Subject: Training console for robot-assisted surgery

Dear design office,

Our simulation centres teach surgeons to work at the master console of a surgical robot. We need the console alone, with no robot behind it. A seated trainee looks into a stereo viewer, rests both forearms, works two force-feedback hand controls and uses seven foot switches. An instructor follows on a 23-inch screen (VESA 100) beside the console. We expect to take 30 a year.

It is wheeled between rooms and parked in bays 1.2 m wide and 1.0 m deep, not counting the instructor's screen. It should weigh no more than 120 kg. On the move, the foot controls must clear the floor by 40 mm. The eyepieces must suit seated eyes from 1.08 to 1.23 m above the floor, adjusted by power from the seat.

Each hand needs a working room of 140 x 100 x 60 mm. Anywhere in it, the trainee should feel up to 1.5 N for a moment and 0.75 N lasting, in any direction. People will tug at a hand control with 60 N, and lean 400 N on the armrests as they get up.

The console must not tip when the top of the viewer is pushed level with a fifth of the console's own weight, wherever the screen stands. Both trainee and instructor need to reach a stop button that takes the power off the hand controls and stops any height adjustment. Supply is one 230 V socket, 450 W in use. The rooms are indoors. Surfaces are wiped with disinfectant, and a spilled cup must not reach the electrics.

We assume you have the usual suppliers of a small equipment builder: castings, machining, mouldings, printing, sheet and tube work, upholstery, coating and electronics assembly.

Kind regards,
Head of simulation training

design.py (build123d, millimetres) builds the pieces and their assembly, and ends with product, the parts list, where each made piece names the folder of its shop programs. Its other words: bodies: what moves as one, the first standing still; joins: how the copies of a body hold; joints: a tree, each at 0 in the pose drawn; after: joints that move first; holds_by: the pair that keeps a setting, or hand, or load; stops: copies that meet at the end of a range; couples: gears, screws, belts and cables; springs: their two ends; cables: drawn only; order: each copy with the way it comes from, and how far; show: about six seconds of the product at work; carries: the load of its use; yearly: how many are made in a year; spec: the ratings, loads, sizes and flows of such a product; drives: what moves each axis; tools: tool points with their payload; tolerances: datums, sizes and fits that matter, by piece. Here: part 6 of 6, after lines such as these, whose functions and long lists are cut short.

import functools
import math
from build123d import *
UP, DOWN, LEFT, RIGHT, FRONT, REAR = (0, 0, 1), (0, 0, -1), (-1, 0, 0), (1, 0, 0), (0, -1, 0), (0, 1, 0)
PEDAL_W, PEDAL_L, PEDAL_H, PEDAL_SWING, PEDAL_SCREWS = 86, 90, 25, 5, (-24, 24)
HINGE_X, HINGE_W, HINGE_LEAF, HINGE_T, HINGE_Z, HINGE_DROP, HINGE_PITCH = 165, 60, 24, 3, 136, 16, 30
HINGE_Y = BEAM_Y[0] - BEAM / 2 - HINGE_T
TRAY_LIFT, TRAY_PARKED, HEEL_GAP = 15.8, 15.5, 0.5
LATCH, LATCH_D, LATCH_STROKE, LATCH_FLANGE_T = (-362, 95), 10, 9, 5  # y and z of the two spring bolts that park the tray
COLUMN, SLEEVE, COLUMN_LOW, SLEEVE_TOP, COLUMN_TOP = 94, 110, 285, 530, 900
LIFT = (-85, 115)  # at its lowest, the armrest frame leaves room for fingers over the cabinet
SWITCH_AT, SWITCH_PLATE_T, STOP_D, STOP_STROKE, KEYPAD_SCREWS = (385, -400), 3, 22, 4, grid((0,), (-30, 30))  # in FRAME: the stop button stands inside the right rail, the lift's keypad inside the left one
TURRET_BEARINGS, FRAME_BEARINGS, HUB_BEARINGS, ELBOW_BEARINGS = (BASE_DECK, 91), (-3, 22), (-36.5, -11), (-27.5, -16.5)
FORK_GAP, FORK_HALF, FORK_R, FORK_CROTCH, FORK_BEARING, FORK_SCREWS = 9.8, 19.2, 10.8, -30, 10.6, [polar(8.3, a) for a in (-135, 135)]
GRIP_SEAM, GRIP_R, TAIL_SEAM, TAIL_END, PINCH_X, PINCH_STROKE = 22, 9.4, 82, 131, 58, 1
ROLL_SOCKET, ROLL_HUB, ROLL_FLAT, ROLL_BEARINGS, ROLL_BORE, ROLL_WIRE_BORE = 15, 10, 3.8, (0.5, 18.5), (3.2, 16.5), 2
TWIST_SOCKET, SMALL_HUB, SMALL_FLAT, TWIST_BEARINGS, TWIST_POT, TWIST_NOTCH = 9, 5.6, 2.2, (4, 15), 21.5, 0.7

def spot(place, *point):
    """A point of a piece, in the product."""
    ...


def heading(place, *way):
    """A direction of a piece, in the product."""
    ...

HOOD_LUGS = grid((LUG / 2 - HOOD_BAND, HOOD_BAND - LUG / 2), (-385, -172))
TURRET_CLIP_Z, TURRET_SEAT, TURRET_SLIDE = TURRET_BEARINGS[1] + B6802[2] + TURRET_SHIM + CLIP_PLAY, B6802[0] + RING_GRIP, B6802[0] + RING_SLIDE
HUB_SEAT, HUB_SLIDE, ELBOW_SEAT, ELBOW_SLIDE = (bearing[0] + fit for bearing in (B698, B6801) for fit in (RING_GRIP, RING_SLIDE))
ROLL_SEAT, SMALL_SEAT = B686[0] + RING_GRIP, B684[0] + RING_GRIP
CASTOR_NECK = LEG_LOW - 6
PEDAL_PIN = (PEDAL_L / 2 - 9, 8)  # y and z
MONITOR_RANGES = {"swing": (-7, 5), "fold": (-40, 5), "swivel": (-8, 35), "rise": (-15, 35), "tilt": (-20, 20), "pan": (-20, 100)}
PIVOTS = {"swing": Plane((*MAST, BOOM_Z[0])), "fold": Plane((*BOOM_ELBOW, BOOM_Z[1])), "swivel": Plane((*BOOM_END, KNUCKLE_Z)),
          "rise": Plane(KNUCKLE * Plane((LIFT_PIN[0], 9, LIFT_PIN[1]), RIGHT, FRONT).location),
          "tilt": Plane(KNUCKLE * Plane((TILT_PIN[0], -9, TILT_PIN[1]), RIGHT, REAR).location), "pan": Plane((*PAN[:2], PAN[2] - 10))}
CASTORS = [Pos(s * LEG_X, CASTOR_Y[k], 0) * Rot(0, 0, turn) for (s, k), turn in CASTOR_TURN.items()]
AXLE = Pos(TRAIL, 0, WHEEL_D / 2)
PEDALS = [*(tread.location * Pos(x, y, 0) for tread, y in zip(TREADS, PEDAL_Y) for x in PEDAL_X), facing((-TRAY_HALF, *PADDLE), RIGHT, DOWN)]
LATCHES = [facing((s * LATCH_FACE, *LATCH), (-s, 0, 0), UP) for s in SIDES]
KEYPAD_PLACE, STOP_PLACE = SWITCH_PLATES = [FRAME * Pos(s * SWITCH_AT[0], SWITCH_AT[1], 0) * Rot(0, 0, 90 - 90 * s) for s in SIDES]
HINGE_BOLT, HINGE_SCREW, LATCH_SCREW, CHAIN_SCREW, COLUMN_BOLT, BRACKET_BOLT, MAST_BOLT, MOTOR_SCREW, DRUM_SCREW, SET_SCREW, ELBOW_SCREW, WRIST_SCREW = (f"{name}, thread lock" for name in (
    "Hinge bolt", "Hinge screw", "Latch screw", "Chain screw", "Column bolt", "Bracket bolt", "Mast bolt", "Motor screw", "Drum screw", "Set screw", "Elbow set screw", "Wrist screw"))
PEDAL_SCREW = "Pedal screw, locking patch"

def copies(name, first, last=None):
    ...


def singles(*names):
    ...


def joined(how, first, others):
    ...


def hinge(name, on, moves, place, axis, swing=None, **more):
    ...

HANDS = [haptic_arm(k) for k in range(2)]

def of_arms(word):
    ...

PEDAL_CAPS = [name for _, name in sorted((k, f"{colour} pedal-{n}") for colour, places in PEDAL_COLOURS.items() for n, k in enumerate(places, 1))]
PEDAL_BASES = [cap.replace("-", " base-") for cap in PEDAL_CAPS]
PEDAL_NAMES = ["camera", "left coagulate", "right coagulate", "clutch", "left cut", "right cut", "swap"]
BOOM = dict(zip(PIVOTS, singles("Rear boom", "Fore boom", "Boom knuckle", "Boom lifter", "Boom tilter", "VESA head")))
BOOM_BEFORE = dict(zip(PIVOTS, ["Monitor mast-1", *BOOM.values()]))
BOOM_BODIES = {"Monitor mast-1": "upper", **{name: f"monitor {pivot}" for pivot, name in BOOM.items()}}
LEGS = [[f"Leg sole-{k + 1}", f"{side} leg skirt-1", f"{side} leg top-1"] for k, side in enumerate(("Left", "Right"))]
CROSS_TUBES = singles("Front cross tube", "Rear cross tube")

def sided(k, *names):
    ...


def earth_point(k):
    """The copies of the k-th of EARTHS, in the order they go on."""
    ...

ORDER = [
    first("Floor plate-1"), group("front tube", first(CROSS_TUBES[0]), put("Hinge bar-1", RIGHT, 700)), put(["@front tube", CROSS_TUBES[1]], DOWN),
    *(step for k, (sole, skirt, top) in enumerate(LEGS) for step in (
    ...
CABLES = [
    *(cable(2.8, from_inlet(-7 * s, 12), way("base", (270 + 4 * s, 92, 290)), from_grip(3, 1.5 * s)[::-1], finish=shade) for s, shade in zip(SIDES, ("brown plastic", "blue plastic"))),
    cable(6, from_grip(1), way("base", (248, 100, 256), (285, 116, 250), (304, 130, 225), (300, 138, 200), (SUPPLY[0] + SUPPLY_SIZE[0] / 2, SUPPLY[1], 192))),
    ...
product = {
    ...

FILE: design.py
    "bodies": {
        "base": ["Floor plate-1"],
        **{f"castor {k}": [f"Castor body-{k}"] for k in range(1, 5)},
        **{f"wheels {k}": [f"Castor wheels-{k}"] for k in range(1, 5)},
        "tray": [*singles("Pedal tray", "Left cheek", "Right cheek"), *copies("Hinge leaf", 1, 2), *copies(HINGE_SCREW, 1, 4), *PEDAL_BASES, *copies(PEDAL_SCREW, 1, 14),
                 *copies("Latch plate", 1, 2), *copies("Tray nut", 1, 4), *copies("Tray skid", 1, 3), *copies("Pedal grommet", 1, 7), *earth_point(5), "Cable clamp-3"],
        "left latch": ["Latch pin-1"], "right latch": ["Latch pin-2"], "stop button": ["Stop button-1"],
        **{f"{name} pedal": [cap] for name, cap in zip(PEDAL_NAMES, PEDAL_CAPS)},
        "upper": [*singles("Column tube", "Armrest loop", "Upper rail", "Shelf", "Left arm pad", "Right arm pad", "Neck foot", "Neck tube", "Neck flange", "Head beam", "Left head shell", "Right head shell",
                           "Left pod", "Right pod", "Hood", "Head lid", "Grommet", "Lift keypad", "Stop switch", "Stop switch nut", "Eyepiece plate", "Forehead pad", "Light box", "Stereo display", "Monitor mast"),
                  *copies(COLUMN_BOLT, 5, 8), "Chain moving end-1", *copies(CHAIN_SCREW, 1, 2), *earth_point(1), "Cable clamp-2", *of_arms("hangs"),
                  *(copy for name, count in (("Column bracket", 2), ("Bracket shim", 2), (BRACKET_BOLT, 8), ("Pad plate", 2), ("Pad screw", 4), ("Pad nut", 4), ("Beam bolt", 6), ("Beam grommet", 2), ("Hood cheek", 2), ("Cover block", 12), ("Head insert", 12), ("Head cover screw", 14),
                                             ("Switch plate", 2), ("Rail grommet", 4), ("Clinch nut", 2), ("Keypad screw", 2), ("Lens", 2), ("Lens ring", 2), ("Light box screw", 4), ("Display screw", 4), (MAST_BOLT, 4)) for copy in copies(name, 1, count))],
        **{f"monitor {pivot}": [name] for pivot, name in BOOM.items()},
        "monitor pan": [*singles("VESA head", "Monitor", "Monitor panel"), *copies("VESA screw", 1, 4)],
        **HANDS[0]["bodies"], **HANDS[1]["bodies"],
    },
    "joins": [
        # the chassis and the armrest frame are MIG welded; the tray and the neck are TIG welded
        *joined("weld", "Floor plate-1", CROSS_TUBES), [CROSS_TUBES[0], "Hinge bar-1", "weld"],
        *(pair for k, (sole, skirt, top) in enumerate(LEGS) for pair in (*joined("weld", sole, [skirt, *CROSS_TUBES, f"Toe block-{k + 1}", f"Castor pad-{k + 1}"]), [skirt, top, "weld"])),
        *joined("weld", "Pedal tray-1", singles("Left cheek", "Right cheek")), *([*sided(k, "cheek"), f"Latch plate-{k + 1}", "weld"] for k in range(2)),
        *joined("weld", "Armrest loop-1", ["Upper rail-1", *copies("Column bracket", 1, 2), *copies("Switch plate", 1, 2)]), *joined("weld", "Shelf-1", ["Upper rail-1", *copies("Column bracket", 1, 2)]),
        *joined("weld", "Neck tube-1", singles("Neck foot", "Neck flange")),
        *(pair for k in range(2) for pair in (
            *joined("glue", *sided(k, "end cover"), copies("Cover post", 2 * k + 1, 2 * k + 2)), *joined("glue", *sided(k, "arm pad"), [f"Pad plate-{k + 1}"]),
            *joined("glue", *sided(k, "head shell"), copies("Cover block", 4 * k + 1, 4 * k + 2)), *joined("glue", *sided(k, "pod"), copies("Cover block", 4 * k + 3, 4 * k + 4)))),
        # the inserts are melted in
        *([f"Cover post-{k}", f"Post insert-{k}", "press"] for k in range(1, 5)), *([f"Cover block-{k}", f"Head insert-{k}", "press"] for k in range(1, 13)),
        *joined("glue", "Hood-1", copies("Hood cheek", 1, 2)), *([f"Hood cheek-{1 + (x > 0)}", f"Cover block-{k}", "glue"] for k, (x, _) in enumerate(HOOD_LUGS, 9)),
        *joined("glue", "Hood-1", singles("Forehead pad", "Eyepiece plate")), *joined("glue", "Pedal tray-1", copies("Tray skid", 1, 3)),
        *([name, f"Cable clamp-{k}", "glue"] for k, name in enumerate(singles("Chain post", "Neck tube", "Pedal tray"), 1)),
        *([name, f"Earth stud-{k}", "press"] for k, name in enumerate(singles("Rear panel", "Front panel", "Roof panel", "Pedal tray", "Right bulkhead"), 1)), *joined("press", "Pedal tray-1", copies("Tray nut", 1, 4)),
        *(pair for k in range(2) for sheet, name, count in ((LEGS[k][2], "Leg nut", 3), (*sided(k, "bulkhead"), "Panel nut", 7), (f"Pad plate-{k + 1}", "Pad nut", 2))
          for pair in joined("press", sheet, copies(name, count * k + 1, count * k + count))),
        *joined("press", "Head lid-1", copies("Clinch nut", 1, 2)), *joined("press", "Right bulkhead-1", copies("Standoff", 1, 4)),
        *of_arms("joins"),
    ],
    "joints": [
        {"name": "lift", "type": "slide", "on": "base", "moves": "upper", "at": (0, 0, SLEEVE_TOP), "axis": UP, "range": LIFT},
        *of_arms("joints"),
        hinge("tray", "base", "tray", Pos(0, HINGE_Y, HINGE_Z), LEFT, (0, TRAY_LIFT), holds_by=singles("Latch pin", "Latch plate"), after={"left latch": LATCH_STROKE, "right latch": LATCH_STROKE}),
        *({"name": name, "type": "slide", "on": "base", "moves": name, "at": spot(latch, 0, 0, 0), "axis": heading(latch, *DOWN), "range": (0, LATCH_STROKE), "holds_by": [f"Latch body-{k}", f"Latch pin-{k}"]}
          for k, (name, latch) in enumerate(zip(("left latch", "right latch"), LATCHES), 1)),
        {"name": "stop button", "type": "slide", "on": "upper", "moves": "stop button", "at": spot(STOP_PLACE, 0, 0, 0), "axis": heading(STOP_PLACE, *DOWN), "range": (0, STOP_STROKE),
         "holds_by": singles("Stop switch", "Stop button")},
        *(hinge(f"{name} pedal", "tray", f"{name} pedal", pedal * Pos(0, *PEDAL_PIN), RIGHT, (0, PEDAL_SWING), holds_by=[PEDAL_BASES[k], PEDAL_CAPS[k]])
          for k, (name, pedal) in enumerate(zip(PEDAL_NAMES, PEDALS))),
        *(hinge(f"castor {k}", "base", f"castor {k}", castor * Pos(0, 0, CASTOR_NECK), UP, holds_by=[f"Castor stem-{k}", f"Castor body-{k}"]) for k, castor in enumerate(CASTORS, 1)),
        *(hinge(f"wheels {k}", f"castor {k}", f"wheels {k}", castor * AXLE, REAR) for k, castor in enumerate(CASTORS, 1)),
        # the monitor folds right in and goes right down once it is turned clear of the head and the armrest
        *(hinge(f"monitor {pivot}", BOOM_BODIES[BOOM_BEFORE[pivot]], f"monitor {pivot}", plane.location, UP, MONITOR_RANGES[pivot], holds_by=[BOOM_BEFORE[pivot], BOOM[pivot]],
                **({"after": {"monitor swivel": 35, **({"monitor rise": 20} if pivot == "fold" else {})}} if pivot in ("fold", "rise") else {})) for pivot, plane in PIVOTS.items()),
    ],
    "stops": [
        *({"joint": "lift", "at": end, "between": singles("Column tube", "Column sleeve")} for end in LIFT),
        *of_arms("stops"),
    ],
    "couples": of_arms("couples"),
    "drives": [{"joint": "lift", "by": singles("Column sleeve", "Column tube"), "rated": 2000, "peak": 2000, "speed": 15, "brake": True}, *of_arms("drives")],
    "tools": of_arms("tools"),
    "springs": of_arms("springs"),
    "cables": CABLES,
    "order": ORDER,
    "show": [
        {"move": {f"{side} {axis}": angle for side in ("left", "right") for axis, angle in (("shoulder", 5.8), ("elbow", 1.3), ("pitch", -7.1))}, "seconds": 0.5},
        {"move": {"lift": 50, "left shoulder": 40, "right shoulder": 40, "left elbow": 30, "right elbow": 30, "left pitch": -40, "right pitch": -40}, "seconds": 1.5},
        {"move": {"left turret": -30, "right turret": 15, "left elbow": 50, "right shoulder": 55, "left roll": 50, "right roll": -40, "left pitch": -80, "left twist": 90, "right pinch": PINCH_STROKE, "clutch pedal": PEDAL_SWING}, "seconds": 1.5},
        {"move": {"left turret": -10, "right turret": 20, "left shoulder": 55, "left elbow": 25, "right shoulder": 25, "right elbow": 40, "left roll": -40, "right roll": 50, "right pitch": -70, "right twist": -90,
                  "left pinch": PINCH_STROKE, "right pinch": 0, "clutch pedal": 0, "right cut pedal": PEDAL_SWING, "monitor pan": 20}, "seconds": 1.5},
        {"move": {"lift": -30, **{f"{side} {axis}": angle for side in ("left", "right") for axis, angle in (("turret", 0), ("shoulder", 20), ("elbow", 15), ("roll", 0), ("pitch", -20), ("twist", 0), ("pinch", 0))},
                  "right cut pedal": 0}, "seconds": 1.5},
    ],
    "carries": [{"on": singles("Left arm pad", "Right arm pad"), "newtons": 400}],  # a trainee who pushes up from the seat
    # js6 on RING_GRIP over size is k6, and on RING_SLIDE it is g6
    "tolerances": {name: {"general": "ISO 2768-mK", "features": [{"at": (-d / 2, 0, z + 2), "size": "js6", "ra": 0.8} for d, levels in fits for z in levels]} for name, *fits in (
        ("Turret shaft", (TURRET_SEAT, TURRET_BEARINGS[:1]), (TURRET_SLIDE, TURRET_BEARINGS[1:])), ("Transfer shaft", (HUB_SEAT, HUB_BEARINGS), (HUB_SLIDE, FRAME_BEARINGS[:1])),
        ("Elbow shaft", (ELBOW_SEAT, ELBOW_BEARINGS)), ("Roll shaft", (ROLL_SEAT, ROLL_BEARINGS[:1])), ("Twist shaft", (SMALL_SEAT, TWIST_BEARINGS[:1])), ("Wrist axle", (SMALL_SEAT, [FORK_BEARING])))},
    "spec": {"grams": 90000, "volts": 230, "watts": 450, "mates": [["VESA head-1", "VESA 100"]]},
}
